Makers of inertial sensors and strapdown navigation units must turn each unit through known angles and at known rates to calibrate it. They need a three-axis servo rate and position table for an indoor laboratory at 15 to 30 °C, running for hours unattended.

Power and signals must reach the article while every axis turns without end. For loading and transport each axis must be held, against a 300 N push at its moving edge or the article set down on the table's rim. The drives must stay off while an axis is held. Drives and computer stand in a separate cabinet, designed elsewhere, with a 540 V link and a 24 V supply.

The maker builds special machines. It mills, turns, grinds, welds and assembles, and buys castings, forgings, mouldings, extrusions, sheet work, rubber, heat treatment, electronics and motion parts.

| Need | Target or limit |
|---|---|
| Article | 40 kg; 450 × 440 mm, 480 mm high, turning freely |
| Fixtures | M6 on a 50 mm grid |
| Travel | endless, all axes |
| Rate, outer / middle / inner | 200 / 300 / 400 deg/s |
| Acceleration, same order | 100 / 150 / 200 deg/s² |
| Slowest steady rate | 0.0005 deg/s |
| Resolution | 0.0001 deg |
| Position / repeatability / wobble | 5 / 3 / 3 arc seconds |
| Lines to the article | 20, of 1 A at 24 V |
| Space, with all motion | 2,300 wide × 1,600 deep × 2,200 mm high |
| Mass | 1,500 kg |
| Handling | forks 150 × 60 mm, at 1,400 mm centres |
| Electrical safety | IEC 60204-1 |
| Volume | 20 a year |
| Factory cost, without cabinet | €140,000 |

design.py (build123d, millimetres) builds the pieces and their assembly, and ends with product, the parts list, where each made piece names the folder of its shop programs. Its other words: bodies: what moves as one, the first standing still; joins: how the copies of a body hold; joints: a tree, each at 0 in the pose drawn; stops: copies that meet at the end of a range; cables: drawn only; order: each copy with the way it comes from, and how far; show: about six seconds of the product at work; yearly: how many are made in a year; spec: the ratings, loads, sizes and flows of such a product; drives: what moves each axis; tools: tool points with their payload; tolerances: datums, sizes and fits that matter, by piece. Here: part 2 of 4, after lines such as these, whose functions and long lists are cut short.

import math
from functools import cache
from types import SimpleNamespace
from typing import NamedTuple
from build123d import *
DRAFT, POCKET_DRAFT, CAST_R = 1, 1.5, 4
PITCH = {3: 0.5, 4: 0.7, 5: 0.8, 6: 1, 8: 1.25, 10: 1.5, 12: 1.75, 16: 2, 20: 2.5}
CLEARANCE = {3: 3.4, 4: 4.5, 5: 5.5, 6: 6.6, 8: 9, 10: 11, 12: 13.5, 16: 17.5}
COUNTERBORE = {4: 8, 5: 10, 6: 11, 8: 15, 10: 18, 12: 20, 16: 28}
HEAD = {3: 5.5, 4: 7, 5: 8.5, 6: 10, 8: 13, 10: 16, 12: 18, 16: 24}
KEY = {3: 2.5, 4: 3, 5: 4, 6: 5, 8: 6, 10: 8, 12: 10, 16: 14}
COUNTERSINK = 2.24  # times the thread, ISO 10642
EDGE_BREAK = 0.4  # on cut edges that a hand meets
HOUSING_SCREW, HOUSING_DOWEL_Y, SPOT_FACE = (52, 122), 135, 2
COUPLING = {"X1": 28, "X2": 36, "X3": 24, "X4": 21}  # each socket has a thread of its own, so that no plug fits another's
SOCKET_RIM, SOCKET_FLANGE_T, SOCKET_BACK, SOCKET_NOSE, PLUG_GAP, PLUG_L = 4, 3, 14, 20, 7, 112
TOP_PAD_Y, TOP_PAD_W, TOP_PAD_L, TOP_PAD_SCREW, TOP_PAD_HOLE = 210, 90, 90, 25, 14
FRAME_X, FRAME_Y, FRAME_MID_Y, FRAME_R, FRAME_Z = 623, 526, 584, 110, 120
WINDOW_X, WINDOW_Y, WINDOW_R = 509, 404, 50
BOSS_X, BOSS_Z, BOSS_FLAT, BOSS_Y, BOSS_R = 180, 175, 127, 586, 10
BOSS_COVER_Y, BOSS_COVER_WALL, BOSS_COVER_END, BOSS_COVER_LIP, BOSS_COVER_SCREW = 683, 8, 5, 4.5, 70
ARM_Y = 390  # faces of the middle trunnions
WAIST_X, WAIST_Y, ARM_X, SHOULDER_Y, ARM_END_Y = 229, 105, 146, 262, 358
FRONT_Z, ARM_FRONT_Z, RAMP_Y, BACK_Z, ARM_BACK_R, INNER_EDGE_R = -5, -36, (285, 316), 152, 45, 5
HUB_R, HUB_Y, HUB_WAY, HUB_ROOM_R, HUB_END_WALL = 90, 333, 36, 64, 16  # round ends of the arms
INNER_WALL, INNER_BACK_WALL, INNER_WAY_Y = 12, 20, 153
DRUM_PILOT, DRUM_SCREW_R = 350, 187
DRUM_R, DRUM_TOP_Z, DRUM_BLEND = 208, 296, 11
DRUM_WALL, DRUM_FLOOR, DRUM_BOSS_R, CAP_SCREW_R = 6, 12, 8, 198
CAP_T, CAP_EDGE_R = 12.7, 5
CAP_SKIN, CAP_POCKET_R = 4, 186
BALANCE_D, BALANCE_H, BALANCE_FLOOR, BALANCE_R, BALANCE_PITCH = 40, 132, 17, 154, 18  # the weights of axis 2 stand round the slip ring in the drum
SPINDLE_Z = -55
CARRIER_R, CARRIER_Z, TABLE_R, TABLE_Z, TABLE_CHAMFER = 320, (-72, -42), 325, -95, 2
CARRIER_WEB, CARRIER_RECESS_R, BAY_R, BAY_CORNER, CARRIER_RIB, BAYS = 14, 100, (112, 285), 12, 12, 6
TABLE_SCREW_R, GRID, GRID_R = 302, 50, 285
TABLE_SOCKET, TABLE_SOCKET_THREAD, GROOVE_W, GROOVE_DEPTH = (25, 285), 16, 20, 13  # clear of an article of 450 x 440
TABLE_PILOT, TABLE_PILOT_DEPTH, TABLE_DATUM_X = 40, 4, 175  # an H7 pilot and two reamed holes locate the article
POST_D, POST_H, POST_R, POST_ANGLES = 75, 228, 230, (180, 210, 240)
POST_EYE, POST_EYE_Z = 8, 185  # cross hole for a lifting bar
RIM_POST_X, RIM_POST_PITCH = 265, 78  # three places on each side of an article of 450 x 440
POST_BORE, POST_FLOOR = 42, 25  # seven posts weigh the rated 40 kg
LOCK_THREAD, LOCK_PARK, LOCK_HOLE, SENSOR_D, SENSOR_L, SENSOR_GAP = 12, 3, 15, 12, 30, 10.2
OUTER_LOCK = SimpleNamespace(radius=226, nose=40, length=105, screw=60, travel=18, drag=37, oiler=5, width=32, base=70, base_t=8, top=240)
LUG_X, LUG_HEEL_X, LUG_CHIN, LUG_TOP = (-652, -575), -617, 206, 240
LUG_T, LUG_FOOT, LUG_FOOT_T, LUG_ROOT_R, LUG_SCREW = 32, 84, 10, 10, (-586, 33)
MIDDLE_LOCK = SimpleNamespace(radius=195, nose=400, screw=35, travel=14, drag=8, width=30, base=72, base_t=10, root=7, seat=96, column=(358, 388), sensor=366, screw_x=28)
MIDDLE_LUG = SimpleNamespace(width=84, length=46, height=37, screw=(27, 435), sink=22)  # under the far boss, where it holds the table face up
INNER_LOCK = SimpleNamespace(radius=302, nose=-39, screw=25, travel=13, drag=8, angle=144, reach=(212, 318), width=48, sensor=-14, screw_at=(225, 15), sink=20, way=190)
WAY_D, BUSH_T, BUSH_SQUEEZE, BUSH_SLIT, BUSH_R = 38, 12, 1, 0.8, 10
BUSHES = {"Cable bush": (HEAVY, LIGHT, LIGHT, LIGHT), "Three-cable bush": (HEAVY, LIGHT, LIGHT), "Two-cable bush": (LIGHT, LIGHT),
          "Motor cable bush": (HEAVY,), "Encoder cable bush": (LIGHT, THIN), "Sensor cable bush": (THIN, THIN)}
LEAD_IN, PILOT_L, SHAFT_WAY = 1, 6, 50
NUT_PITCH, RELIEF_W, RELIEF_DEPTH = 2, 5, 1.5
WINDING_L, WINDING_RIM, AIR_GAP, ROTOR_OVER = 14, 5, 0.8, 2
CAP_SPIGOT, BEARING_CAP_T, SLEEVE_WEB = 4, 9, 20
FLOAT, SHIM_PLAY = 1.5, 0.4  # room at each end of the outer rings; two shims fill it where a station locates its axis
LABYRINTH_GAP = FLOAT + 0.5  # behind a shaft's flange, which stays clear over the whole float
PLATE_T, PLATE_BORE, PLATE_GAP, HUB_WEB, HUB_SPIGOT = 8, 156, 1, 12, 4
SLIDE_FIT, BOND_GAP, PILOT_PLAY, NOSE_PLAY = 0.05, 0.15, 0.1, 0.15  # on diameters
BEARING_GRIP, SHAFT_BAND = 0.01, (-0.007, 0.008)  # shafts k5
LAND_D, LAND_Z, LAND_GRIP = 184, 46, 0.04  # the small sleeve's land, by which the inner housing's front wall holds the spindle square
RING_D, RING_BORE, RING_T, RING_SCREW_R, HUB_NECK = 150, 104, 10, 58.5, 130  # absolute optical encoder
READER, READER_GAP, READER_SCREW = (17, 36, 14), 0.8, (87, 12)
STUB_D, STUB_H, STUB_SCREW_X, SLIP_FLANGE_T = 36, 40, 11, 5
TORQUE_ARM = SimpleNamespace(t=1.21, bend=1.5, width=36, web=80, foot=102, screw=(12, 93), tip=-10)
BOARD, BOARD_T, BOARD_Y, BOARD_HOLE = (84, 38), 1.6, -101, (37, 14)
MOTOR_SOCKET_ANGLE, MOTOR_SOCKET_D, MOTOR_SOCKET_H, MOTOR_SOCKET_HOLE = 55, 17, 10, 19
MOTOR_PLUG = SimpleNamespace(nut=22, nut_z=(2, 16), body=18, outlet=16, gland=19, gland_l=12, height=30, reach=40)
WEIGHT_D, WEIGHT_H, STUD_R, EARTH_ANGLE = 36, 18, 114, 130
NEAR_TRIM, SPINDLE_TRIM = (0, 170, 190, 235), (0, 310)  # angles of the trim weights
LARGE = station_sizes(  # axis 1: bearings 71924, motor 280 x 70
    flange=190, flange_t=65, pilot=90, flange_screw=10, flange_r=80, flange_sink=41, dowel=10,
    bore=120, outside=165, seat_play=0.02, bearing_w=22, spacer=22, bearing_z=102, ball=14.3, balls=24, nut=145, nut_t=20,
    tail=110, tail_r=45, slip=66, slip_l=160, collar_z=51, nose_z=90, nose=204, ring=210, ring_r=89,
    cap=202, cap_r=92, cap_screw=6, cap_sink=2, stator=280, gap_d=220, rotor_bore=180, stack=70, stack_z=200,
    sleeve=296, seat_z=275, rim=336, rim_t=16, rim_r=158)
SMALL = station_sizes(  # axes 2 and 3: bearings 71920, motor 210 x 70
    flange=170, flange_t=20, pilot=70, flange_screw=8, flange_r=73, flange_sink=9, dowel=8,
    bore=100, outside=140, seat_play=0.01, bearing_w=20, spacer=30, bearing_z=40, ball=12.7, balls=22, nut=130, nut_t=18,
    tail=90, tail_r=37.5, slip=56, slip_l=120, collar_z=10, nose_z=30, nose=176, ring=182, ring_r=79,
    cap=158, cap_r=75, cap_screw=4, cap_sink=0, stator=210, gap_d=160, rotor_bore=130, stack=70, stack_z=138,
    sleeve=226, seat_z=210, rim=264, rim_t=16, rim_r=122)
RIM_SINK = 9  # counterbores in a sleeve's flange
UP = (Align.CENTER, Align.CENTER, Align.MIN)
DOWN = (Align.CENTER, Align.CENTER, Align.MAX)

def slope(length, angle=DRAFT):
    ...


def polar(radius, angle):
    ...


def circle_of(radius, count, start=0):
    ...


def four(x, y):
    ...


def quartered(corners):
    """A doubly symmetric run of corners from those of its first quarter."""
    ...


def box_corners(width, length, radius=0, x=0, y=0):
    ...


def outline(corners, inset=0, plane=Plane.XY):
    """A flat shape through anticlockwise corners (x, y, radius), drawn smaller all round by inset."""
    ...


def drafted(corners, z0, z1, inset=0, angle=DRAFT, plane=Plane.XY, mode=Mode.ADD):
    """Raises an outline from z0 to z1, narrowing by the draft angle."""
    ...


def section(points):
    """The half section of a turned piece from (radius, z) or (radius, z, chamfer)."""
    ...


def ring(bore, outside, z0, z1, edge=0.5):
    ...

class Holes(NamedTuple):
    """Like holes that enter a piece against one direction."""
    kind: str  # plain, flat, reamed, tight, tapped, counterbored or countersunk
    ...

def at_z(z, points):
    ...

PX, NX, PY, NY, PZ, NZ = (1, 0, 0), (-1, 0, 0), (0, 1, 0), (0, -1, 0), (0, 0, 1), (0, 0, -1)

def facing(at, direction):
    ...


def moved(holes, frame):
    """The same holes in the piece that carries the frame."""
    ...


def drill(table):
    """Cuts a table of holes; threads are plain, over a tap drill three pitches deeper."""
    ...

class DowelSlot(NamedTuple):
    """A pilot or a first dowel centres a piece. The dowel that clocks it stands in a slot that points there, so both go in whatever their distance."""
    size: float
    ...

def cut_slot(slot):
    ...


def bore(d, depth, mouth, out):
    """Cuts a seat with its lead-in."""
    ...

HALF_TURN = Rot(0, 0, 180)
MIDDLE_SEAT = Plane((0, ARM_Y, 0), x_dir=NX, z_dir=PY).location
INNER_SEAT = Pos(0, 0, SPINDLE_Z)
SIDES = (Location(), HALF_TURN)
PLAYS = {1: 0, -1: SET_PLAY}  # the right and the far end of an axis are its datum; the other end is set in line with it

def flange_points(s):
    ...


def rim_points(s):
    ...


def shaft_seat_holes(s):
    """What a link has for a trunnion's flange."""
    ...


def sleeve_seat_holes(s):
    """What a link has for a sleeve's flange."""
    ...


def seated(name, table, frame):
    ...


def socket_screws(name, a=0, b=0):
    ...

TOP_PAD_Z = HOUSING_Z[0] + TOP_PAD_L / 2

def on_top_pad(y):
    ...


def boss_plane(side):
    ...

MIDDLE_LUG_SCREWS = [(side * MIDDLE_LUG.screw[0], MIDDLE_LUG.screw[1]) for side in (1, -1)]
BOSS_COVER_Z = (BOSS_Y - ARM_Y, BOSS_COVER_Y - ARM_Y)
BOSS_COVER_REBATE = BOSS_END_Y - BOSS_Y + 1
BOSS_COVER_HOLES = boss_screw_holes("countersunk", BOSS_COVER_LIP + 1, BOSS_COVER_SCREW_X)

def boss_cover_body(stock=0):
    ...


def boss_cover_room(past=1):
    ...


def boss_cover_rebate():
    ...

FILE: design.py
def make_boss_cover():
    with BuildPart() as cover:
        add(boss_cover_body())
        add(boss_cover_room(), mode=Mode.SUBTRACT)
        extrude(outline(boss_cover_rebate(), BOSS_COVER_LIP, Plane.XY.offset(BOSS_COVER_Z[0])), BOSS_COVER_REBATE, mode=Mode.SUBTRACT)
        drill(BOSS_COVER_HOLES)
    return cover.part


# ================================================================ Inner housing, drum and table
INNER_CORNERS = quartered([(WAIST_X, WAIST_Y, 16), (ARM_X, SHOULDER_Y, 30), (ARM_X, ARM_END_Y, 16)])
SLEEVE_SEAT_Z = SPINDLE_Z + SMALL.seat_z
INNER_LOCK_SEAT = Rot(0, 0, INNER_LOCK.angle)
DRUM_SCREWS = circle_of(DRUM_SCREW_R, 6)
CAP_SCREWS, CAP_DOWELS = circle_of(CAP_SCREW_R, 6, 30), circle_of(CAP_SCREW_R, 2, 15)
BALANCE_PLACES = [polar(BALANCE_R, angle) for angle in range(0, 360, BALANCE_PITCH) if angle % 180 != 90]  # the cable ways take two places
BRACKET_Y = sum(MIDDLE_LOCK.column) / 2
BRACKET_SCREWS = [(side * MIDDLE_LOCK.screw_x, BRACKET_Y) for side in (1, -1)]
INNER_LOCK_SCREWS = [(INNER_LOCK.screw_at[0], side * INNER_LOCK.screw_at[1]) for side in (1, -1)]
INNER_HOUSING_HOLES = {
    **seated("far trunnion", shaft_seat_holes(SMALL), MIDDLE_SEAT), **seated("near trunnion", shaft_seat_holes(SMALL), HALF_TURN * MIDDLE_SEAT),
    **seated("sleeve", sleeve_seat_holes(SMALL), INNER_SEAT),
    "far cable way": Holes("flat", HUB_WAY, HUB_END_WALL + 1, PY, [(0, ARM_Y, 0)]),
    "near cable way": Holes("flat", HUB_WAY, HUB_END_WALL + 1, NY, [(0, -ARM_Y, 0)]),
    "drum cable ways": Holes("flat", WAY_D, INNER_BACK_WALL + 4, PZ, at_z(SLEEVE_SEAT_Z, [(0, INNER_WAY_Y), (0, -INNER_WAY_Y)])),
    "drum screws": Holes("tapped", 6, 12, PZ, at_z(BACK_Z, DRUM_SCREWS)),
    "balance screws": Holes("tapped", 8, 15, PZ, at_z(SLEEVE_SEAT_Z, BALANCE_PLACES)),
    "bracket screws": Holes("tapped", 6, 12, PZ, at_z(MIDDLE_LOCK.seat, BRACKET_SCREWS)),
    "bracket cable way": Holes("plain", SENSOR_D, MIDDLE_LOCK.seat - HUB_ROOM_R + 6, PZ, [(0, MIDDLE_LOCK.sensor, MIDDLE_LOCK.seat)]),
    "block screws": moved(Holes("tapped", 6, 14, NZ, at_z(FRONT_Z, INNER_LOCK_SCREWS)), INNER_LOCK_SEAT),
    "block cable way": moved(Holes("plain", SENSOR_D, INNER_WALL + 1, NZ, [(INNER_LOCK.way, 0, FRONT_Z)]), INNER_LOCK_SEAT),
}


def inner_side_view(inset=0):
    """The housing seen from its side: the front is hollowed for the table."""
    half = [(RAMP_Y[0], FRONT_Z, 25), (RAMP_Y[1], ARM_FRONT_Z, 20), (ARM_END_Y + 1, ARM_FRONT_Z, 0), (ARM_END_Y + 1, BACK_Z, ARM_BACK_R)]
    return outline([*half, *((-y, z, r) for y, z, r in reversed(half))], inset, Plane.YZ)


def rims(casting):
    """The edges at which a casting's drafted sides meet its front and its back."""
    caps = casting.faces().filter_by(lambda face: abs(face.normal_at().Z) > 0.1)
    return [edge for edge in caps.edges() if sum(edge in face.edges() for face in caps) == 1]


def inner_body(stock=0):
    with BuildPart() as body:
        drafted(INNER_CORNERS, 0, BACK_Z + 1)
        drafted(INNER_CORNERS, 0, ARM_FRONT_Z - 1)
        extrude(inner_side_view(), WAIST_X + 1, both=True, mode=Mode.INTERSECT)
        fillet(rims(body), INNER_EDGE_R)
        for side in SIDES:
            with BuildPart() as hub:
                with Locations(boss_plane(side).offset(HUB_Y).location):
                    Cylinder(HUB_R, ARM_Y + stock - HUB_Y, align=UP)
                pad = box_corners(MIDDLE_LOCK.base + 8, ARM_Y + stock - HUB_Y, 0, 0, (ARM_Y + stock + HUB_Y) / 2)
                top = MIDDLE_LOCK.seat + stock / 2
                loft([side * outline([(x + math.copysign(grow, x), y) for x, y, _ in pad], 0, Plane.XY.offset(z)) for z, grow in ((HUB_R - 20, 4), (top, 0))], ruled=True)
                crown = [(HUB_Y, 0), (HUB_Y + slope(HUB_R + 10), -HUB_R - 10), (ARM_Y + 10, -HUB_R - 10), (ARM_Y + 10, BACK_Z), (HUB_Y, BACK_Z)]
                extrude(side * outline(crown, 0, Plane.YZ), HUB_R + 1, both=True, mode=Mode.INTERSECT)
    return body.part


@cache
def inner_room():
    with BuildPart() as room:
        corners = quartered([(WAIST_X, WAIST_Y, 30), (ARM_X, SHOULDER_Y, 20), (ARM_X, HUB_Y + 2 + INNER_WALL, 30)])
        drafted(corners, 0, BACK_Z - INNER_BACK_WALL, INNER_WALL)
        drafted(corners, 0, ARM_FRONT_Z, INNER_WALL)
        extrude(inner_side_view(INNER_WALL), WAIST_X, both=True, mode=Mode.INTERSECT)
        fillet(rims(room), CAST_R)
        for side in SIDES:  # the hubs are cups, open to the room behind the arms' front walls
            with BuildPart() as cup:
                with Locations(boss_plane(side).offset(HUB_Y - 10).location):
                    Cylinder(HUB_ROOM_R, ARM_Y - HUB_END_WALL - HUB_Y + 10, align=UP)
                fillet(cup.edges().filter_by(GeomType.CIRCLE), CAST_R)
                with Locations(side * Pos(0, HUB_Y, ARM_FRONT_Z + INNER_WALL + 2)):
                    Box(2 * HUB_R, 2 * INNER_WALL, HUB_R, align=DOWN, mode=Mode.SUBTRACT)
    return room.part


def make_inner_housing():
    with BuildPart() as housing:
        add(inner_body())
        with Locations((0, 0, BACK_Z)):
            Cylinder((DRUM_PILOT - PILOT_PLAY) / 2, SLEEVE_SEAT_Z - BACK_Z, align=UP)
        add(inner_room(), mode=Mode.SUBTRACT)
        bore(SMALL.sleeve + PILOT_PLAY, INNER_BACK_WALL + 4, (0, 0, SLEEVE_SEAT_Z), PZ)
        bore(LAND_D, INNER_WALL, (0, 0, FRONT_Z + INNER_WALL), PZ)
        for side, play in PLAYS.items():
            bore(SMALL.pilot + play, PILOT_L + 2, (0, side * ARM_Y, 0), (0, side, 0))
        drill(INNER_HOUSING_HOLES)
    return housing.part


DRUM_HOLES = {
    "housing screws": Holes("counterbored", 6, DRUM_FLOOR, PZ, at_z(BACK_Z + DRUM_FLOOR, DRUM_SCREWS), SPOT_FACE),
    "cap screws": Holes("tapped", 4, 11, PZ, at_z(DRUM_TOP_Z, CAP_SCREWS)),
    "cap dowels": Holes("tight", 6, 10, PZ, at_z(DRUM_TOP_Z, CAP_DOWELS)),
}


def drum_body(stock=0):
    z0, z1, floor = BACK_Z - stock, DRUM_TOP_Z + stock, BACK_Z + DRUM_FLOOR
    outside = lambda z: DRUM_R + slope(DRUM_TOP_Z - z)
    inside = lambda z: DRUM_R - DRUM_WALL - slope(DRUM_TOP_Z - z)
    foot, hole = outside(BACK_Z) + DRUM_BLEND, DRUM_PILOT / 2 - stock
    corners = [(hole - slope(floor - z0), z0), (foot + slope(stock), z0), (foot, BACK_Z + 2), (outside(BACK_Z + 2), BACK_Z + 2, DRUM_BLEND - 1), (outside(z1), z1),
               (inside(z1), z1), (inside(floor), floor, 4), (hole, floor)]
    with BuildPart() as drum:
        revolve(outline(corners, 0, Plane.XZ), Axis.Z)
        with Locations(*at_z(floor - 1, CAP_SCREWS + CAP_DOWELS)):  # bosses for the cap's screws and dowels
            Cone(DRUM_BOSS_R + slope(DRUM_TOP_Z - floor + 1), DRUM_BOSS_R - slope(stock), z1 - floor + 1, align=UP)
    return drum.part


def make_drum():
    with BuildPart() as drum:
        add(drum_body())
        bore(DRUM_PILOT, DRUM_FLOOR, (0, 0, BACK_Z), NZ)
        drill(DRUM_HOLES)
    return drum.part


CAP_DOWEL_SLOT = DowelSlot(6, NZ, at_z(0, CAP_DOWELS))
CAP_HOLES = {"screws": Holes("countersunk", 4, CAP_T, PZ, at_z(CAP_T, CAP_SCREWS)),
             "dowel": Holes("reamed", 6, 8, NZ, CAP_DOWEL_SLOT.mouths[:1])}


def make_drum_cap():
    with BuildPart() as cap:
        Cylinder(DRUM_R + 1, CAP_T, align=UP)
        fillet(cap.faces().sort_by(Axis.Z)[-1].edges(), CAP_EDGE_R)
        chamfer(cap.faces().sort_by(Axis.Z)[0].edges(), EDGE_BREAK)
        Cylinder(CAP_POCKET_R, CAP_T - CAP_SKIN, align=UP, mode=Mode.SUBTRACT)
        drill(CAP_HOLES)
        cut_slot(CAP_DOWEL_SLOT)
    return cap.part


BALANCE_SECTION = [(CLEARANCE[8] / 2, 0), (BALANCE_D / 2, 0, 1), (BALANCE_D / 2, BALANCE_H, 1), (COUNTERBORE[8] / 2, BALANCE_H, 1),
                   (COUNTERBORE[8] / 2, BALANCE_FLOOR), (CLEARANCE[8] / 2, BALANCE_FLOOR)]


def make_balance_weight():
    return turned(BALANCE_SECTION)


TABLE_SCREWS, TABLE_DOWELS = circle_of(TABLE_SCREW_R, 6, 15), circle_of(TABLE_SCREW_R, 2, 45)
# Eight screws draw top and carrier together onto the spindle, and six join their rims, so that both bear the tilting moment
SPINDLE_SCREWS, SPINDLE_DOWEL = circle_of(SMALL.flange_r, 6, 30) + circle_of(SMALL.flange_r, 2), polar(SMALL.flange_r, 60)  # clear of the grid and the cable grooves
CARRIER_DOWEL_SLOT = DowelSlot(SMALL.dowel, PZ, at_z(SPINDLE_Z, [(0, 0), SPINDLE_DOWEL]))
CARRIER_HOLES = {
    "spindle screws": Holes("plain", CLEARANCE[8], SPINDLE_Z - CARRIER_Z[0], NZ, at_z(CARRIER_Z[0], SPINDLE_SCREWS)),
    "top screws": Holes("tapped", 8, 18, NZ, at_z(CARRIER_Z[0], TABLE_SCREWS)),
    "top dowels": Holes("tight", 8, 12, NZ, at_z(CARRIER_Z[0], TABLE_DOWELS)),
    "lock": Holes("plain", LOCK_HOLE, 10, PZ, [(*polar(INNER_LOCK.radius, INNER_LOCK.angle), CARRIER_Z[1])]),
}


def carrier_bay(inset=0):
    """One pocket between two ribs, about the x axis."""
    with BuildSketch() as bay:
        Circle(BAY_R[1] - inset)
        Circle(BAY_R[0] + inset, mode=Mode.SUBTRACT)
        apex = (CARRIER_RIB / 2 + inset) / math.sin(math.pi / BAYS)
        wing = slope(2 * BAY_R[1], 180 / BAYS)
        Polygon((apex, 0), (apex + 2 * BAY_R[1], -wing), (apex + 2 * BAY_R[1], wing), align=None, mode=Mode.INTERSECT)
        fillet(bay.vertices().filter_by(lambda v: abs(v.Y) > 1), max(BAY_CORNER - inset, 1))
    return bay.sketch


def make_table_carrier():
    z0, z1 = CARRIER_Z
    with BuildPart() as carrier:
        revolve(section([(SMALL.pilot / 2, z0), (CARRIER_R, z0, TABLE_CHAMFER), (CARRIER_R, z1, TABLE_CHAMFER), (CARRIER_RECESS_R, z1), (CARRIER_RECESS_R, SPINDLE_Z), (SMALL.pilot / 2, SPINDLE_Z, LEAD_IN)]), Axis.Z)
        for k in range(BAYS):
            extrude(Pos(0, 0, z0 + CARRIER_WEB) * Rot(0, 0, k * 360 / BAYS) * carrier_bay(), z1 - z0, dir=PZ, mode=Mode.SUBTRACT)
        drill(CARRIER_HOLES)
        cut_slot(CARRIER_DOWEL_SLOT)
    return carrier.part


TABLE_T = CARRIER_Z[0] - TABLE_Z
POST_HOLES = [(0, 0), *circle_of(POST_R, 12), *((side * RIM_POST_X, k * RIM_POST_PITCH) for side in (1, -1) for k in (-1, 0, 1))]
POSTS = [(0, 0), *(polar(POST_R, a) for a in POST_ANGLES), *(polar(POST_R, a - 180) for a in POST_ANGLES)]  # the last three balance the rest
TABLE_SOCKETS = four(*TABLE_SOCKET)[::2]
GRID_POINTS = [(x, y * (-1) ** (x // GRID % 2)) for x in range(-250, 251, GRID) for y in range(-250, 251, GRID)
               if math.hypot(x, y) < GRID_R and all(math.dist((x, y), p) > 14 for p in POST_HOLES + SPINDLE_SCREWS)]  # the middle place is a post's, M6 too
TABLE_DOWEL_SLOT = DowelSlot(8, PZ, at_z(CARRIER_Z[0], TABLE_DOWELS))
TABLE_HOLES = {
    "carrier screws": Holes("counterbored", 8, TABLE_T, NZ, at_z(TABLE_Z, TABLE_SCREWS), RIM_SINK, broken=True),
    "spindle screws": Holes("counterbored", 8, TABLE_T, NZ, at_z(TABLE_Z, SPINDLE_SCREWS), RIM_SINK, broken=True),
    "datum holes": Holes("reamed", 8, 12, NZ, [(side * TABLE_DATUM_X, 0, TABLE_Z) for side in (1, -1)], broken=True),
    "carrier dowel": Holes("reamed", 8, 12, PZ, TABLE_DOWEL_SLOT.mouths[:1]),
    "post screws": Holes("tapped", 6, TABLE_T + 3, NZ, at_z(TABLE_Z, POST_HOLES), broken=True),
    "payload grid": Holes("tapped", 6, 13, NZ, at_z(TABLE_Z, GRID_POINTS), broken=True),
    "sockets": Holes("plain", TABLE_SOCKET_THREAD + 0.5, TABLE_T - GROOVE_DEPTH, NZ, at_z(TABLE_Z, TABLE_SOCKETS), broken=True),
}


def groove_corners(side):
    x, y = TABLE_SOCKET
    return box_corners(GROOVE_W, y + GROOVE_W, GROOVE_W / 2 - 1, side * x, side * y / 2)


def make_table_top():
    with BuildPart() as top:
        with Locations((0, 0, TABLE_Z)):
            Cylinder(TABLE_R, TABLE_T, align=UP)
        chamfer(top.edges().filter_by(GeomType.CIRCLE), TABLE_CHAMFER)
        for side in (1, -1):  # cable grooves
            extrude(outline(groove_corners(side), 0, Plane.XY.offset(CARRIER_Z[0])), -GROOVE_DEPTH, mode=Mode.SUBTRACT)
        bore(TABLE_PILOT, TABLE_PILOT_DEPTH, (0, 0, TABLE_Z), NZ)
        drill(TABLE_HOLES)
        cut_slot(TABLE_DOWEL_SLOT)
    return top.part


POST_SECTION = [(CLEARANCE[6] / 2, 0), (POST_D / 2, 0, 1), (POST_D / 2, POST_H, 3), (POST_BORE / 2, POST_H, 1), (POST_BORE / 2, POST_FLOOR), (CLEARANCE[6] / 2, POST_FLOOR)]


def turned(points, holes=None, slot=None):
    with BuildPart() as piece:
        revolve(section(points), Axis.Z)
        drill(holes or {})
        if slot:
            cut_slot(slot)
    return piece.part


POST_EYES = {f"{name} eye": Holes("plain", POST_EYE, (POST_D - POST_BORE) / 2 + 2, (side, 0, 0), [(side * POST_D / 2, 0, POST_EYE_Z)]) for name, side in (("right", 1), ("left", -1))}


def make_post():
    return turned(POST_SECTION, POST_EYES)


# ================================================================ Stow locks
def lock_holes(lock, nose, out, length, side, wall):
    """A tapped nose with the drag screw's hole in its side, and a counterbore whose floor stops the head when it is home."""
    tapped = lock.screw + LOCK_PARK - lock.travel
    back = tuple(-v for v in out)
    drag = Vector(nose) + Vector(back) * lock.drag + Vector(side) * wall
    return {"drag screw": Holes("tapped", 5, wall - 3, side, [tuple(drag)]),
            "lock thread": Holes("tapped", LOCK_THREAD, tapped + 4, out, [nose]),
            "lock head": Holes("flat", COUNTERBORE[LOCK_THREAD], length - tapped, back, [tuple(Vector(nose) + Vector(back) * length)])}


SENSOR_HOLE = SENSOR_D + 0.1
OUTER_LOCK_HOLES = {
    **lock_holes(OUTER_LOCK, (0, OUTER_LOCK.radius, OUTER_LOCK.nose), NZ, OUTER_LOCK.length, PX, OUTER_LOCK.width / 2),
    "oil hole": Holes("plain", OUTER_LOCK.oiler, OUTER_LOCK.top - OUTER_LOCK.radius - 3, PY, [(0, OUTER_LOCK.top, OUTER_LOCK.nose + OUTER_LOCK.drag)]),
    "screws": Holes("plain", CLEARANCE[6], OUTER_LOCK.base_t, PY, on_top_pad(TOP_PAD_Y + OUTER_LOCK.base_t)),
    "sensor": Holes("plain", SENSOR_HOLE, OUTER_LOCK.radius - TOP_PAD_Y - 6, NY, [(0, TOP_PAD_Y, TOP_PAD_Z)]),
}


def tee(foot, foot_t, stem, z0, z1, root=0):
    half = [(foot / 2, z0, 0), (foot / 2, z0 + foot_t, 0), (stem / 2, z0 + foot_t, root), (stem / 2, z1, 0)]
    return [*half, *((-a, b, r) for a, b, r in reversed(half))]


def make_outer_lock_body():
    lock = OUTER_LOCK
    with BuildPart() as body:
        extrude(outline(tee(lock.base, lock.base_t, lock.width, TOP_PAD_Y, lock.top), 0, Plane.XY.offset(lock.nose)), lock.length)
        drill(OUTER_LOCK_HOLES)
    return body.part


LUG_HOLES = {
    "screws": Holes("plain", CLEARANCE[8], LUG_FOOT_T, PZ, [(LUG_SCREW[0], side * LUG_SCREW[1], FRAME_Z + LUG_FOOT_T) for side in (1, -1)]),
    "lock": Holes("plain", LOCK_HOLE, 14, NX, [(LUG_X[0], 0, OUTER_LOCK.radius)]),
}


def lug_outlines():
    """The foot with its column, and the head that reaches out toward the lock."""
    return (outline(tee(LUG_FOOT, LUG_FOOT_T, LUG_T, FRAME_Z, LUG_TOP, LUG_ROOT_R), 0, Plane.YZ.offset(LUG_HEEL_X)),
            outline(box_corners(LUG_T, LUG_TOP - LUG_CHIN, 0, 0, (LUG_TOP + LUG_CHIN) / 2), 0, Plane.YZ.offset(LUG_X[0])))


def make_lock_lug():
    column, head = lug_outlines()
    with BuildPart() as lug:
        extrude(column, LUG_X[1] - LUG_HEEL_X, dir=PX)
        extrude(head, LUG_HEEL_X - LUG_X[0], dir=PX)
        drill(LUG_HOLES)
    return lug.part


BRACKET_HOLES = {
    **lock_holes(MIDDLE_LOCK, (0, MIDDLE_LOCK.nose, MIDDLE_LOCK.radius), PY, MIDDLE_LOCK.nose - MIDDLE_LOCK.column[0], PX, MIDDLE_LOCK.width / 2),
    "screws": Holes("plain", CLEARANCE[6], MIDDLE_LOCK.base_t, NZ, at_z(MIDDLE_LOCK.seat, BRACKET_SCREWS)),
    "sensor": Holes("plain", SENSOR_HOLE, MIDDLE_LOCK.radius - MIDDLE_LOCK.seat - 6, NZ, [(0, MIDDLE_LOCK.sensor, MIDDLE_LOCK.seat)]),
}


def bracket_outlines():
    """The foot with its column, and the nose that reaches toward the gimbal."""
    lock = MIDDLE_LOCK
    return (outline(tee(lock.base, lock.base_t, lock.width, lock.seat, lock.radius + lock.width / 2, lock.root), 0, Plane.XZ.offset(-lock.column[1])),
            outline(box_corners(lock.width, lock.width, 0, 0, lock.radius), 0, Plane.XZ.offset(-lock.nose)))


def make_middle_lock_bracket():
    lock, (column, nose) = MIDDLE_LOCK, bracket_outlines()
    with BuildPart() as bracket:
        extrude(column, lock.column[1] - lock.column[0], dir=NY)
        extrude(nose, lock.nose - lock.column[1], dir=NY)
        drill(BRACKET_HOLES)
    return bracket.part


MIDDLE_LUG_CORNERS = box_corners(MIDDLE_LUG.width, MIDDLE_LUG.length, 6, 0, WINDOW_Y + MIDDLE_LUG.length / 2)
MIDDLE_LUG_HOLES = {
    "screws": Holes("counterbored", 8, MIDDLE_LUG.height, NZ, at_z(-BOSS_Z - MIDDLE_LUG.height, MIDDLE_LUG_SCREWS), MIDDLE_LUG.sink),
    "lock": Holes("plain", LOCK_HOLE, MIDDLE_LUG.length, NY, [(0, WINDOW_Y, -MIDDLE_LOCK.radius)]),
}


def make_middle_lock_lug():
    with BuildPart() as lug:
        extrude(outline(MIDDLE_LUG_CORNERS, 0, Plane.XY.offset(-BOSS_Z)), -MIDDLE_LUG.height)
        drill(MIDDLE_LUG_HOLES)
    return lug.part


BLOCK_T = FRONT_Z - INNER_LOCK.nose
BLOCK_CORNERS = box_corners(INNER_LOCK.reach[1] - INNER_LOCK.reach[0], INNER_LOCK.width, 6, sum(INNER_LOCK.reach) / 2)
BLOCK_HOLES = {
    **lock_holes(INNER_LOCK, (INNER_LOCK.radius, 0, INNER_LOCK.nose), NZ, BLOCK_T, PX, INNER_LOCK.reach[1] - INNER_LOCK.radius),
    "screws": Holes("counterbored", 6, BLOCK_T, NZ, at_z(INNER_LOCK.nose, INNER_LOCK_SCREWS), INNER_LOCK.sink),
    "sensor": Holes("plain", SENSOR_HOLE, INNER_LOCK.radius - INNER_LOCK.reach[0] - 6, NX, [(INNER_LOCK.reach[0], 0, INNER_LOCK.sensor)]),
}


def make_inner_lock_block():
    with BuildPart() as block:
        extrude(outline(BLOCK_CORNERS, 0, Plane.XY.offset(INNER_LOCK.nose)), BLOCK_T)
        drill(BLOCK_HOLES)
    return block.part


# ================================================================ Pieces of a bearing station
def ring_faces(s):
    """Diameters at which the bearing's inner and outer rings end toward the balls."""
    pitch = (s.bore + s.outside) / 2
    return pitch - 0.6 * s.ball, pitch + 0.6 * s.ball


def shoulder_d(s):
    return math.floor(ring_faces(s)[0])


def shaft_section(s):
    seat, thread, tail, pocket = (s.bore + BEARING_GRIP) / 2, s.bore / 2, (s.tail - SLIDE_FIT) / 2, s.slip / 2 + 2
    pilot, relief = (s.pilot - SLIDE_FIT) / 2, s.bearing_top - RELIEF_W
    pocket_z = s.top - s.slip_l - 2
    return [(SHAFT_WAY / 2, -PILOT_L, LEAD_IN), (pilot, -PILOT_L, LEAD_IN), (pilot, 0), (s.flange / 2, 0, LEAD_IN), (s.flange / 2, s.flange_t, LEAD_IN),
            (shoulder_d(s) / 2, s.flange_t), (shoulder_d(s) / 2, s.bearing_z, 0.5), (seat, s.bearing_z), (seat, relief),
            (thread - RELIEF_DEPTH, relief), (thread - RELIEF_DEPTH, s.bearing_top), (thread, s.bearing_top), (thread, s.bearing_top + s.nut_t + 2, RELIEF_DEPTH),
            (tail, s.bearing_top + s.nut_t + 2), (tail, s.shaft_top, LEAD_IN), (pocket, s.shaft_top, LEAD_IN), (pocket, pocket_z), (SHAFT_WAY / 2, pocket_z)]


SPINDLE_EARTH = (0, (SHAFT_WAY + SMALL.pilot) / 4, -PILOT_L)


def shaft_holes(s, tapped=False):
    if tapped:
        flange = {"flange screws": Holes("tapped", 8, s.flange_t + 3, NZ, at_z(0, SPINDLE_SCREWS)),
                  "flange dowel": Holes("tight", s.dowel, s.dowel + 4, NZ, [(*SPINDLE_DOWEL, 0)]),
                  "earth screw": Holes("tapped", 4, 8, NZ, [SPINDLE_EARTH])}
    else:
        flange = {"flange screws": Holes("counterbored", s.flange_screw, s.flange_t, PZ, at_z(s.flange_t, flange_points(s)), s.flange_sink),
                  "flange dowel": Holes("reamed", s.dowel, s.flange_t, NZ, [(s.flange_r, 0, 0)])}
    return {**flange,
            "hub screws": Holes("tapped", 6, 14, PZ, at_z(s.shaft_top, circle_of(s.tail_r, 6))),
            "hub dowel": Holes("tight", 6, 10, PZ, [(0, s.tail_r, s.shaft_top)])}


def sleeve_section(s):
    stop, seat, stator = ring_faces(s)[1] / 2 // 1 + 2, (s.outside + s.seat_play) / 2, (s.stator + BOND_GAP) / 2
    ledge, web = s.stator / 2 - WINDING_RIM + 1, s.cap_z - SLEEVE_WEB
    nose, land = (s.nose - NOSE_PLAY) / 2, (LAND_D + LAND_GRIP) / 2
    neck = [(nose, LAND_Z), (land, LAND_Z, LEAD_IN), (land, web)] if s is SMALL else [(nose, web)]
    return [(stop, s.nose_z, 0.5), (nose, s.nose_z, LEAD_IN), *neck, (s.sleeve / 2, web, 2 * LEAD_IN), (s.sleeve / 2, s.seat_z),
            (s.rim / 2, s.seat_z, 0.5), (s.rim / 2, s.sleeve_top, 0.5), (stator, s.sleeve_top, LEAD_IN), (stator, s.stack_z), (ledge, s.stack_z), (ledge, s.cap_z),
            (seat, s.cap_z, LEAD_IN), (seat, s.bearing_z - FLOAT), (stop, s.bearing_z - FLOAT)]


def plate_points(s):
    return circle_of(s.rim_r, 6, 30)


SLEEVE_DOWEL_SLOT = DowelSlot(6, PZ, at_z(LARGE.sleeve_top, [(0, 0), (LARGE.rim_r, 0)]), LARGE.rim_t)


def sleeve_holes(s):
    """The small sleeve's dowel hole is round, as a jig for the near boss; the large sleeve has a slot there."""
    dowel = {"flange dowel": Holes("reamed", 6, s.rim_t, PZ, [(s.rim_r, 0, s.sleeve_top)])} if s is SMALL else {}
    return {"flange screws": Holes("counterbored", 8, s.rim_t, PZ, at_z(s.sleeve_top, rim_points(s)), RIM_SINK),
            **dowel,
            "plate screws": Holes("tapped", 5, 11, PZ, at_z(s.sleeve_top, plate_points(s))),
            "cap screws": Holes("tapped", s.cap_screw, 12, PZ, at_z(s.cap_z, circle_of(s.cap_r, 6))),
            "labyrinth screws": Holes("tapped", 4, 10, NZ, at_z(s.nose_z, circle_of(s.ring_r, 4, 45)))}

def labyrinth_section(s):
    collar, throat, face = s.flange / 2 + 0.5, shoulder_d(s) / 2 + 0.5, s.flange_t + LABYRINTH_GAP
    return [(collar, s.collar_z, 0.5), (s.ring / 2, s.collar_z, 0.5), (s.ring / 2, s.nose_z + 3, 0.5), (s.nose / 2, s.nose_z + 3, 0.5), (s.nose / 2, s.nose_z),
            (throat, s.nose_z), (throat, face), (collar, face)]


LABYRINTH_GRIP = 4


def labyrinth_holes(s):
    depth = s.nose_z - s.flange_t - LABYRINTH_GAP
    return {"screws": Holes("counterbored", 4, depth, NZ, at_z(s.flange_t + LABYRINTH_GAP, circle_of(s.ring_r, 4, 45)), depth - LABYRINTH_GRIP)}


def inner_spacer_section(s):
    """The bearings come as a matched back-to-back set with its preload ground in; spacers of one length, within 0.002, keep it as the nut closes the inner rings."""
    return ring(s.bore + PILOT_PLAY, shoulder_d(s), 0, s.spacer)


def outer_spacer_section(s):
    return ring(math.ceil(ring_faces(s)[1]) + 1, s.outside - PILOT_PLAY, 0, s.spacer)


def shim_section(s):
    """A station's two shims are ground together, so that the cap nips the outer rings and the axes meet in one point."""
    return [p[:2] for p in ring(max(math.ceil(ring_faces(s)[1]) + 1, s.nut + 2), s.outside - SHIM_PLAY, 0, FLOAT)]


def bearing_cap_section(s):
    """The cap passes the stator's bore, so that bearings and shims come out with the stator in place."""
    hole, spigot, nose = s.nut / 2 + 1, (s.outside - PILOT_PLAY) / 2, s.bearing_top + FLOAT
    return [(hole, nose, 0.3), (spigot, nose, 0.5), (spigot, s.cap_z), (s.cap / 2, s.cap_z, 0.5), (s.cap / 2, s.cap_z + BEARING_CAP_T, 0.5), (hole, s.cap_z + BEARING_CAP_T, 0.5)]


def bearing_cap_holes(s):
    kind, size = ("counterbored", s.cap_screw) if s.cap_sink else ("plain", CLEARANCE[s.cap_screw])
    return {"screws": Holes(kind, size, BEARING_CAP_T, PZ, at_z(s.cap_z + BEARING_CAP_T, circle_of(s.cap_r, 6)), s.cap_sink)}


def hub_section(s):
    seat, z0, z1 = (s.rotor_bore - BOND_GAP) / 2, s.stack_z - ROTOR_OVER, s.stack_top + ROTOR_OVER
    foot, slip, spigot = s.bearing_top + s.nut_t + 3, (s.slip + PILOT_PLAY) / 2, (RING_BORE - SLIDE_FIT) / 2
    neck = [(seat, z1 + 2, LEAD_IN), (HUB_NECK / 2, z1 + 2), (HUB_NECK / 2, s.top, 0.5)] if s.rotor_bore > HUB_NECK else [(seat, s.top, LEAD_IN)]
    return [(s.tail / 2, foot, LEAD_IN), (s.rotor_bore / 2 + 4, foot, 0.5), (s.rotor_bore / 2 + 4, z0), (seat, z0), *neck, (spigot, s.top), (spigot, s.top + HUB_SPIGOT, 0.5),
            (slip, s.top + HUB_SPIGOT, 0.5), (slip, s.shaft_top), (s.tail / 2, s.shaft_top)]


HUB_SINK = 7


def hub_holes(s):
    top = s.top + HUB_SPIGOT
    return {"shaft screws": Holes("counterbored", 6, HUB_WEB + HUB_SPIGOT, PZ, at_z(top, circle_of(s.tail_r, 6)), HUB_SINK),
            "shaft dowel": Holes("reamed", 6, HUB_WEB + HUB_SPIGOT, PZ, [(0, s.tail_r, top)]),
            "slip ring screws": Holes("tapped", 4, 9, PZ, at_z(top, circle_of(s.tail_r, 3, 30))),
            "encoder screws": Holes("tapped", 4, 9, PZ, at_z(s.top, circle_of(RING_SCREW_R, 4, 45)))}


def end_plate_section(s):
    spigot, inside, low = s.stator / 2, s.stator / 2 - WINDING_RIM + 1, s.stack_top + PLATE_GAP
    return [(inside, low, 0.5), (spigot, low, LEAD_IN), (spigot, s.sleeve_top), (s.rim / 2, s.sleeve_top, 0.5), (s.rim / 2, s.top, LEAD_IN),
            (PLATE_BORE / 2, s.top, 0.5), (PLATE_BORE / 2, s.sleeve_top, 0.5), (inside, s.sleeve_top)]


ARM_SCREWS = [(side * TORQUE_ARM.screw[0], TORQUE_ARM.screw[1]) for side in (1, -1)]
WEIGHT_SPOTS = [polar(STUD_R, angle) for angle in sorted({*NEAR_TRIM, *SPINDLE_TRIM})]
STUB_SCREWS = [(side * STUB_SCREW_X, 0) for side in (1, -1)]


def end_plate_holes(s):
    through = lambda size, points: Holes("tapped", size, PLATE_T + 2 * PITCH[size], PZ, at_z(s.top, points))
    return {"sleeve screws": Holes("plain", CLEARANCE[5], PLATE_T, PZ, at_z(s.top, plate_points(s))),
            "motor socket": Holes("plain", MOTOR_SOCKET_HOLE, PLATE_T, PZ, [(*polar(s.socket_r, MOTOR_SOCKET_ANGLE), s.top)]),
            "read head screws": through(3, four(*READER_SCREW)),
            "board standoffs": through(3, [(x, BOARD_Y + y) for x, y in four(*BOARD_HOLE)]),
            "torque arm screws": through(4, ARM_SCREWS),
            "earth screw": through(4, [polar(STUD_R, EARTH_ANGLE)]),
            "trim weight screws": through(6, WEIGHT_SPOTS)}


def flange_dowel_slot(s):
    """Above it the hole stays round, as a jig for the link at an axis's floating end."""
    return DowelSlot(s.dowel, NZ, at_z(0, [(0, 0), (s.flange_r, 0)]))


def make_outer_trunnion():
    return turned(shaft_section(LARGE), shaft_holes(LARGE), flange_dowel_slot(LARGE))


def make_middle_trunnion():
    return turned(shaft_section(SMALL), shaft_holes(SMALL), flange_dowel_slot(SMALL))


def make_spindle():
    return turned(shaft_section(SMALL), shaft_holes(SMALL, tapped=True))


def make_large_sleeve():
    return turned(sleeve_section(LARGE), sleeve_holes(LARGE), SLEEVE_DOWEL_SLOT)


def make_small_sleeve():
    return turned(sleeve_section(SMALL), sleeve_holes(SMALL))


def make_large_labyrinth_ring():
    return turned(labyrinth_section(LARGE), labyrinth_holes(LARGE))


def make_small_labyrinth_ring():
    return turned(labyrinth_section(SMALL), labyrinth_holes(SMALL))


def make_large_inner_spacer():
    return turned(inner_spacer_section(LARGE))


def make_small_inner_spacer():
    return turned(inner_spacer_section(SMALL))


def make_large_outer_spacer():
    return turned(outer_spacer_section(LARGE))


def make_small_outer_spacer():
    return turned(outer_spacer_section(SMALL))


def make_large_bearing_cap():
    return turned(bearing_cap_section(LARGE), bearing_cap_holes(LARGE))


def make_small_bearing_cap():
    return turned(bearing_cap_section(SMALL), bearing_cap_holes(SMALL))


def make_large_shim():
    return turned(shim_section(LARGE))


def make_small_shim():
    return turned(shim_section(SMALL))


def make_large_rotor_hub():
    return turned(hub_section(LARGE), hub_holes(LARGE))


def make_small_rotor_hub():
    return turned(hub_section(SMALL), hub_holes(SMALL))


def make_large_end_plate():
    return turned(end_plate_section(LARGE), end_plate_holes(LARGE))


def make_small_end_plate():
    return turned(end_plate_section(SMALL), end_plate_holes(SMALL))


WEIGHT_SECTION = [(CLEARANCE[6] / 2, 0), (WEIGHT_D / 2, 0, 0.5), (WEIGHT_D / 2, WEIGHT_H, 0.5), (CLEARANCE[6] / 2, WEIGHT_H)]


def make_trim_weight():
    return turned(WEIGHT_SECTION)


def make_torque_arm():
    """A thin Z that holds the slip ring's stub against turning, and yields to its run-out."""
    a = TORQUE_ARM
    t, top = a.t, STUB_H + a.t
    side = [(a.tip, STUB_H), (a.web, STUB_H, a.bend), (a.web, 0, a.bend + t), (a.foot, 0), (a.foot, t), (a.web + t, t, a.bend), (a.web + t, top, a.bend + t), (a.tip, top)]
    with BuildPart() as arm:
        extrude(outline(side, 0, Plane.YZ), a.width / 2, both=True)
        drill({"foot": Holes("plain", CLEARANCE[4], t, PZ, at_z(t, ARM_SCREWS)), "stub": Holes("plain", CLEARANCE[4], t, PZ, at_z(top, STUB_SCREWS))})
    return arm.part


def bush_holes(cables):
    return circle_of(BUSH_R if len(cables) > 1 else 0, len(cables))


def bush(cables):
    """The cables are laid in through the slits; the way squeezes the bush shut on them."""
    with BuildPart() as piece:
        with BuildSketch():
            Circle((WAY_D + BUSH_SQUEEZE) / 2)
            for k, (d, spot) in enumerate(zip(cables, bush_holes(cables))):
                with Locations(Location(spot, k * 360 / len(cables))):
                    Circle(d / 2, mode=Mode.SUBTRACT)
                    Rectangle(WAY_D, BUSH_SLIT, align=(Align.MIN, Align.CENTER), mode=Mode.SUBTRACT)
        extrude(amount=BUSH_T)
    return piece.part


def make_cable_bush():
    return bush(BUSHES["Cable bush"])


def make_three_cable_bush():
    return bush(BUSHES["Three-cable bush"])


def make_two_cable_bush():
    return bush(BUSHES["Two-cable bush"])


def make_motor_cable_bush():
    return bush(BUSHES["Motor cable bush"])


def make_encoder_cable_bush():
    return bush(BUSHES["Encoder cable bush"])


def make_sensor_cable_bush():
    return bush(BUSHES["Sensor cable bush"])


BOARD_SOCKETS = {"host": (0, -11), "head a": (14, 12), "head b": (-14, 12), "lock a": (33, 0), "lock b": (-33, 0)}
BOARD_CORNER_R, BOARD_HOLE_D = 2, 3.2


def make_interface_board():
    """Makes 5 V for two read heads, and gathers them and two lock sensors into one cable."""
    with BuildPart() as board:
        extrude(outline(box_corners(*BOARD, BOARD_CORNER_R)), BOARD_T)
        drill({"screws": Holes("plain", BOARD_HOLE_D, BOARD_T, PZ, at_z(BOARD_T, four(*BOARD_HOLE)))})
    return board.part


# ================================================================ Bought parts
def hex_socket(key, z, depth):
    with BuildSketch(Plane.XY.offset(z)) as shape:
        RegularPolygon(key / 2, 6, major_radius=False)
    extrude(shape.sketch, -depth, mode=Mode.SUBTRACT)


def make_cap_screw(d, length):
    with BuildPart() as screw:
        revolve(section([(0, -length), (d / 2, -length, min(0.12 * d, 0.6)), (d / 2, 0), (HEAD[d] / 2, 0), (HEAD[d] / 2, d, 0.08 * d), (0, d)]), Axis.Z)
        hex_socket(KEY[d], d, 0.55 * d)
    return screw.part


def make_countersunk_screw(d, length):
    r = COUNTERSINK * d / 2
    with BuildPart() as screw:
        revolve(section([(0, -length), (d / 2, -length, 0.1 * d), (d / 2, d / 2 - r), (r, 0), (0, 0)]), Axis.Z)
        hex_socket(KEY[d - 1], 0, 0.4 * d)
    return screw.part


def make_button_screw(d, length):
    with BuildPart() as screw:
        revolve(section([(0, -length), (d / 2, -length, 0.12 * d), (d / 2, 0), (0.95 * d, 0), (0.95 * d, 0.08 * d), (0.86 * d, 0.22 * d), (0.39 * d, 0.55 * d), (0, 0.55 * d)]), Axis.Z)
        hex_socket(KEY[d - 1], 0.55 * d, 0.35 * d)
    return screw.part


def make_dowel(d, length):
    return turned([(0, 0), (d / 2, 0, 0.1 * d), (d / 2, length, 0.1 * d), (0, length)])


PILLAR_M = 3  # both threads, major diameter
PILLAR_PITCH = 0.5  # thread pitch
PILLAR_L = 8  # length of the hexagon, the height that it gives
PILLAR_STUD = 6  # stud length
PILLAR_AF = 5.5  # width across flats
PILLAR_DEPTH = 6  # female thread depth


def make_pillar_standoff():
    up, down = (Align.CENTER, Align.CENTER, Align.MIN), (Align.CENTER, Align.CENTER, Align.MAX)
    with BuildPart() as standoff:
        Cylinder(0.59 * PILLAR_AF, PILLAR_L, align=up)
        chamfer(standoff.edges().filter_by(GeomType.CIRCLE), 0.08 * PILLAR_AF)  # turned ends, which cut the hexagon's corners
        with BuildSketch():
            RegularPolygon(PILLAR_AF / 2, 6, major_radius=False, rotation=30)
        extrude(amount=PILLAR_L, mode=Mode.INTERSECT)
        with Locations((0, 0, PILLAR_L)):
            Cylinder(PILLAR_M / 2, PILLAR_DEPTH, align=down, mode=Mode.SUBTRACT)  # female thread, at its major diameter
        Cylinder(PILLAR_M / 2 - 0.65 * PILLAR_PITCH, 1.5 * PILLAR_PITCH, align=down)  # undercut
        with Locations((0, 0, -1.5 * PILLAR_PITCH)):
            Cylinder(PILLAR_M / 2, PILLAR_STUD - 1.5 * PILLAR_PITCH, align=down)  # stud
        chamfer(standoff.edges().group_by(Axis.Z)[0], 0.6 * PILLAR_PITCH)
    return standoff.part


def bearing_ring(s, bore_d, outside_d):
    with BuildPart() as race:
        revolve(section(ring(bore_d, outside_d, 0, s.bearing_w, 0.8)), Axis.Z)
        with Locations((0, 0, s.bearing_w / 2)):
            Torus((s.bore + s.outside) / 4, s.ball / 2 + 0.05, mode=Mode.SUBTRACT)
    return race.part


def make_inner_ring(s):
    return bearing_ring(s, s.bore, ring_faces(s)[0])


def make_outer_ring(s):
    return bearing_ring(s, ring_faces(s)[1], s.outside)


def make_balls(s):
    pitch = (s.bore + s.outside) / 2
    with BuildPart() as balls:
        revolve(section([p[:2] for p in ring(pitch - 3, pitch + 3, s.bearing_w / 2 + 2, s.bearing_w / 2 + s.ball / 2 + 1.5)]), Axis.Z)  # cage
        with Locations((0, 0, s.bearing_w / 2)):
            with PolarLocations(pitch / 2, s.balls):
                Sphere(s.ball / 2)
    return balls.part


def make_lock_nut(s):
    face = shoulder_d(s) / 2
    with BuildPart() as nut:
        revolve(section([(s.bore / 2, 0), (face, 0), (s.nut / 2, 2), (s.nut / 2, s.nut_t, 1), (s.bore / 2, s.nut_t)]), Axis.Z)
        with PolarLocations(s.nut / 2, 4):
            Box(10, 12, s.nut_t, align=UP, mode=Mode.SUBTRACT)
    return nut.part


SLOTS, POLES = 36, 32


def make_stator_stack(s):
    with BuildPart() as stack:
        revolve(section(ring(s.gap_d, s.stator, s.stack_z, s.stack_top)), Axis.Z)
        with Locations((0, 0, s.stack_z)):
            with PolarLocations(s.gap_d / 2, SLOTS):
                Box(3, 2, s.stack, align=UP, mode=Mode.SUBTRACT)  # slot mouths
    return stack.part


def make_stator_windings(s):
    with BuildPart() as windings:
        for z0, z1 in ((s.stack_z - WINDING_L, s.stack_z), (s.stack_top, s.stack_top + WINDING_L)):
            revolve(section(ring(s.gap_d + 4, s.stator - 2 * WINDING_RIM, z0, z1, 1)), Axis.Z)
    return windings.part


def make_motor_socket(s):
    """A keyed six-pole socket, potted to the end winding: three phases, earth and the thermistor."""
    z = s.stack_top + WINDING_L
    with BuildPart() as socket:
        with Locations((*polar(s.socket_r, MOTOR_SOCKET_ANGLE), z)):
            Cylinder(MOTOR_SOCKET_D / 2, s.top + MOTOR_SOCKET_H - z, align=UP)
            with Locations((MOTOR_SOCKET_D / 2, 0, s.top - z)):
                Box(3, 3, MOTOR_SOCKET_H, align=UP, mode=Mode.SUBTRACT)
    return socket.part


def make_motor_plug():
    """An angled plug, whose cable leaves along x under the cover; z = 0 is the end plate."""
    g, r = MOTOR_PLUG, MOTOR_SOCKET_D / 2
    (z0, z1), top = g.nut_z, g.height + g.body / 2
    with BuildPart() as plug:
        revolve(section([(r, z0), (g.nut / 2, z0, 0.8), (g.nut / 2, z1, 0.8), (g.body / 2, z1), (g.body / 2, top, 0.8), (0, top), (0, MOTOR_SOCKET_H), (r, MOTOR_SOCKET_H)]), Axis.Z)
        with Locations(facing((g.reach, 0, g.height), PX)):
            Cylinder(g.outlet / 2, g.reach, align=DOWN)
            Cylinder(g.gland / 2, g.gland_l, align=DOWN)
    return plug.part


def make_rotor(s):
    z0, z1, d = s.stack_z - ROTOR_OVER, s.stack_top + ROTOR_OVER, s.gap_d - 2 * AIR_GAP
    with BuildPart() as rotor:
        revolve(section(ring(s.rotor_bore, d, z0, z1, 0.8)), Axis.Z)
        with Locations((0, 0, z0)):
            with PolarLocations(d / 2, POLES):
                Box(10, 1.5, z1 - z0, align=UP, mode=Mode.SUBTRACT)  # between the magnets
    return rotor.part


def make_encoder_ring():
    return turned(ring(RING_BORE, RING_D, 0, RING_T, 0.8), {"screws": Holes("plain", CLEARANCE[4], RING_T, PZ, at_z(RING_T, circle_of(RING_SCREW_R, 4, 45)))})


READER_X = RING_D / 2 + READER_GAP + READER[0] / 2


def make_read_head():
    with BuildPart() as head:
        extrude(outline(box_corners(*READER[:2], 2, READER_X)), READER[2])
        drill({"screws": Holes("plain", CLEARANCE[3], READER[2], PZ, [(READER_SCREW[0], side * READER_SCREW[1], READER[2]) for side in (1, -1)])})
    return head.part


STUB_SHAFT = (20, 40)


def make_slip_ring_body(s):
    r, z = s.tail_r + 6, HUB_SPIGOT
    points = [(0, z - s.slip_l), (s.slip / 2, z - s.slip_l, 1), (s.slip / 2, z), (r, z), (r, z + SLIP_FLANGE_T, 0.5), (STUB_SHAFT[0] / 2 + 0.02, z + SLIP_FLANGE_T), (STUB_SHAFT[0] / 2 + 0.02, -STUB_SHAFT[1]), (0, -STUB_SHAFT[1])]
    return turned(points, {"screws": Holes("plain", CLEARANCE[4], SLIP_FLANGE_T, PZ, at_z(z + SLIP_FLANGE_T, circle_of(s.tail_r, 3, 30)))})


def make_slip_ring_stub():
    z = HUB_SPIGOT + SLIP_FLANGE_T + 0.1
    points = [(0, 1 - STUB_SHAFT[1]), (STUB_SHAFT[0] / 2, 1 - STUB_SHAFT[1]), (STUB_SHAFT[0] / 2, z), (STUB_D / 2, z), (STUB_D / 2, STUB_H, 0.5), (0, STUB_H)]
    return turned(points, {"screws": Holes("plain", 4, 9, PZ, at_z(STUB_H, STUB_SCREWS))})


def make_lock_sensor():
    return turned([(0, -SENSOR_L), (SENSOR_D / 2, -SENSOR_L, 1), (SENSOR_D / 2, 0, 0.5), (0, 0)])


def socket_flange(name):
    side = COUPLING[name] + 2 * SOCKET_RIM
    with BuildPart() as flange:
        extrude(outline(box_corners(side, side, 3)), SOCKET_FLANGE_T)
        drill({"screws": Holes("plain", CLEARANCE[3], SOCKET_FLANGE_T, PZ, at_z(SOCKET_FLANGE_T, socket_screws(name)))})
    return flange.part


def make_panel_socket(name):
    """It is wired first, then set in from outside without turning."""
    r, floor = COUPLING[name] / 2, SOCKET_NOSE / 2
    with BuildPart() as socket:
        add(socket_flange(name))
        revolve(section([(0, -SOCKET_BACK), (r - 1, -SOCKET_BACK, 1), (r - 1, 0), (r, 0), (r, SOCKET_NOSE, 0.6), (r - 2, SOCKET_NOSE), (r - 2, floor), (0, floor)]), Axis.Z)
    return socket.part


def make_cable_plug(name):
    """The cabinet's plug with the start of its cable."""
    r = COUPLING[name] / 2
    points = [(r, PLUG_GAP), (r + 4, PLUG_GAP, 1), (r + 4, 26, 1), (r + 1, 26), (r + 1, 40), (10, 52), (10, 66), (7.5, 68), (7.5, PLUG_L), (0, PLUG_L), (0, SOCKET_NOSE), (r, SOCKET_NOSE)]
    return turned(points)


def make_socket_cap():
    r = COUPLING["X4"] / 2
    return turned([(r, PLUG_GAP), (28, PLUG_GAP, 2), (28, 28, 7), (0, 28), (0, SOCKET_NOSE), (r, SOCKET_NOSE)])


def make_blanking_flange():
    return socket_flange("X4")


CLIP_W, CLIP_T, CLIP_LINER, CLIP_WIDE = 12, 0.8, 1.5, 14.4  # the band, the rubber under it, and the width over the rubber
CLIP_BEND, CLIP_HOLE, CLIP_END, CLIP_LEGS = 1.5, 5.3, 6, 1.8  # the upper leg's bend, the screw's hole, the legs past it, and over both legs


def clip_axis(clip):
    return clip.d / 2 + CLIP_LINER + CLIP_T


def make_clip_band(clip):
    zl, zu, end = clip_axis(clip), CLIP_LEGS - CLIP_T / 2, clip.screw + CLIP_END
    r, b = zl - CLIP_T / 2, CLIP_BEND + CLIP_T / 2  # to the middle of the band: the loop, the upper leg's bend
    fall = math.degrees(math.asin((zl - zu - b) / (r + b)))
    xb = polar(r + b, fall)[0]
    with BuildPart() as band:
        with BuildLine(Plane.XZ) as path:
            Line((end, CLIP_T / 2), (0, CLIP_T / 2))
            CenterArc((0, zl), r, -90, -270 - fall)
            CenterArc((xb, zu + b), b, 180 - fall, 90 + fall)
            Line((xb, zu), (end, zu))
        with BuildSketch(Plane(origin=(end, 0, CLIP_T / 2), x_dir=PY, z_dir=NX)):
            Rectangle(CLIP_W, CLIP_T)
        sweep(path=path.line)
        with Locations((clip.screw, 0)):
            Cylinder(CLIP_HOLE / 2, 10, mode=Mode.SUBTRACT)
        fillet(band.edges().filter_by(Axis.Z).group_by(Axis.X)[-1], 0.4 * CLIP_W)  # the legs' rounded ends
    return band.part


def make_clip_liner(clip):
    with BuildPart() as liner:
        with BuildSketch(Plane.YZ) as channel:  # a channel that grips the band's edges
            with Locations((0, CLIP_LINER / 2)):
                Rectangle(CLIP_WIDE, 2 * CLIP_T + CLIP_LINER)
            with Locations((0, CLIP_T / 2)):
                Rectangle(CLIP_W + 0.1, CLIP_T + 0.1, mode=Mode.SUBTRACT)
            with Locations((0, -0.5)):
                Rectangle(CLIP_W - 4, 1.2, mode=Mode.SUBTRACT)
        extrude(amount=clip.run)
        revolve(channel.sketch, axis=Axis((0, 0, clip_axis(clip)), PY), revolution_arc=clip.arc)
        split(bisect_by=Plane.XY)  # the screw presses the lips flat on the face below
    return liner.part


EARTH_LUG_HOLE = 4.3  # hole in the palm
EARTH_LUG_B = 8  # palm width
EARTH_LUG_T = 1.6  # palm thickness
EARTH_LUG_L = 18  # length overall
EARTH_LUG_TUBE = 4.2  # tube diameter
EARTH_LUG_INNER = 2.6  # tube bore
EARTH_LUG_BARREL = 7  # tube length for the crimp


def make_earth_lug():
    end = EARTH_LUG_L - EARTH_LUG_B / 2
    with BuildPart() as lug:
        with BuildSketch():
            Circle(EARTH_LUG_B / 2)
            with Locations((EARTH_LUG_B / 4, 0)):
                Rectangle(EARTH_LUG_B / 2 + 0.2, EARTH_LUG_B)
            Circle(EARTH_LUG_HOLE / 2, mode=Mode.SUBTRACT)
        extrude(amount=EARTH_LUG_T)
        with BuildSketch(Plane.YZ.offset(EARTH_LUG_B / 2)):  # the flat palm opens into the tube
            with Locations((0, EARTH_LUG_T / 2)):
                RectangleRounded(EARTH_LUG_B, EARTH_LUG_T, 0.2 * EARTH_LUG_T)
        with BuildSketch(Plane.YZ.offset(end - EARTH_LUG_BARREL)):
            with Locations((0, EARTH_LUG_TUBE / 2)):
                RectangleRounded(EARTH_LUG_TUBE, EARTH_LUG_TUBE, EARTH_LUG_TUBE / 2 - 0.02)  # as good as round
        loft()
        with BuildSketch(Plane.YZ.offset(end - EARTH_LUG_BARREL)):
            with Locations((0, EARTH_LUG_TUBE / 2)):
                Circle(EARTH_LUG_TUBE / 2)
        extrude(amount=EARTH_LUG_BARREL)
        with BuildSketch(Plane.YZ.offset(end)):
            with Locations((0, EARTH_LUG_TUBE / 2)):
                Circle(EARTH_LUG_INNER / 2)
        extrude(amount=-EARTH_LUG_BARREL, mode=Mode.SUBTRACT)
        with Locations((end - EARTH_LUG_BARREL + 1.3, 0, EARTH_LUG_TUBE)):
            Cylinder(0.8, EARTH_LUG_TUBE, mode=Mode.SUBTRACT)  # to see that the wire is home
    return lug.part


SPRING_WASHER_OD = 7  # outer diameter, greatest
SPRING_WASHER_S = 1.2  # thickness, pressed flat
SPRING_WASHER_B = 1.2  # width of the section


def make_spring_washer():
    with BuildPart() as washer:
        Cylinder(SPRING_WASHER_OD / 2, SPRING_WASHER_S, align=(Align.CENTER, Align.CENTER, Align.MIN))
        Cylinder(SPRING_WASHER_OD / 2 - SPRING_WASHER_B, 3 * SPRING_WASHER_S, mode=Mode.SUBTRACT)
        with Locations(Location((SPRING_WASHER_OD / 2, 0, SPRING_WASHER_S / 2), (30, 0, 0))):  # the slanting split
            Box(SPRING_WASHER_OD / 2, 0.12 * SPRING_WASHER_B + 0.1, 4 * SPRING_WASHER_S, mode=Mode.SUBTRACT)
    return washer.part


DRAG_D = 5  # thread, major diameter
DRAG_L = 8  # length with the tip
DRAG_PITCH = 0.8  # thread pitch, coarse
DRAG_KEY = 2.5  # hexagon socket, across flats
DRAG_SOCKET = 3  # socket depth
DRAG_TIP = 2.4  # tip diameter
DRAG_OUT = 1.2  # how far the tip stands out
DRAG_IN = 1.1  # how deep the tip sits in the screw


def make_drag_screw():
    up = (Align.CENTER, Align.CENTER, Align.MIN)
    with BuildPart() as screw:
        with Locations((0, 0, DRAG_OUT)):
            Cylinder(DRAG_D / 2, DRAG_L - DRAG_OUT, align=up)
        chamfer(screw.edges().filter_by(GeomType.CIRCLE), 0.6 * DRAG_PITCH)
        with Locations((0, 0, DRAG_OUT)):
            Cylinder(DRAG_TIP / 2, DRAG_IN, align=up, mode=Mode.SUBTRACT)
        with BuildSketch(Plane.XY.offset(DRAG_L)):
            RegularPolygon(DRAG_KEY / 2, 6, major_radius=False)
        extrude(amount=-DRAG_SOCKET, mode=Mode.SUBTRACT)
    return screw.part


def make_drag_tip():
    with BuildPart() as tip:
        Cylinder(DRAG_TIP / 2, DRAG_OUT + DRAG_IN, align=(Align.CENTER, Align.CENTER, Align.MIN))
        chamfer(tip.edges().sort_by(Axis.Z)[0], 0.08 * DRAG_TIP)
    return tip.part


TABLE_SOCKET_BODY, TABLE_SOCKET_OUTLET, TABLE_SOCKET_NOSE, SOCKET_NUT = (19, 11), 16, (5, 12), (19, 3)
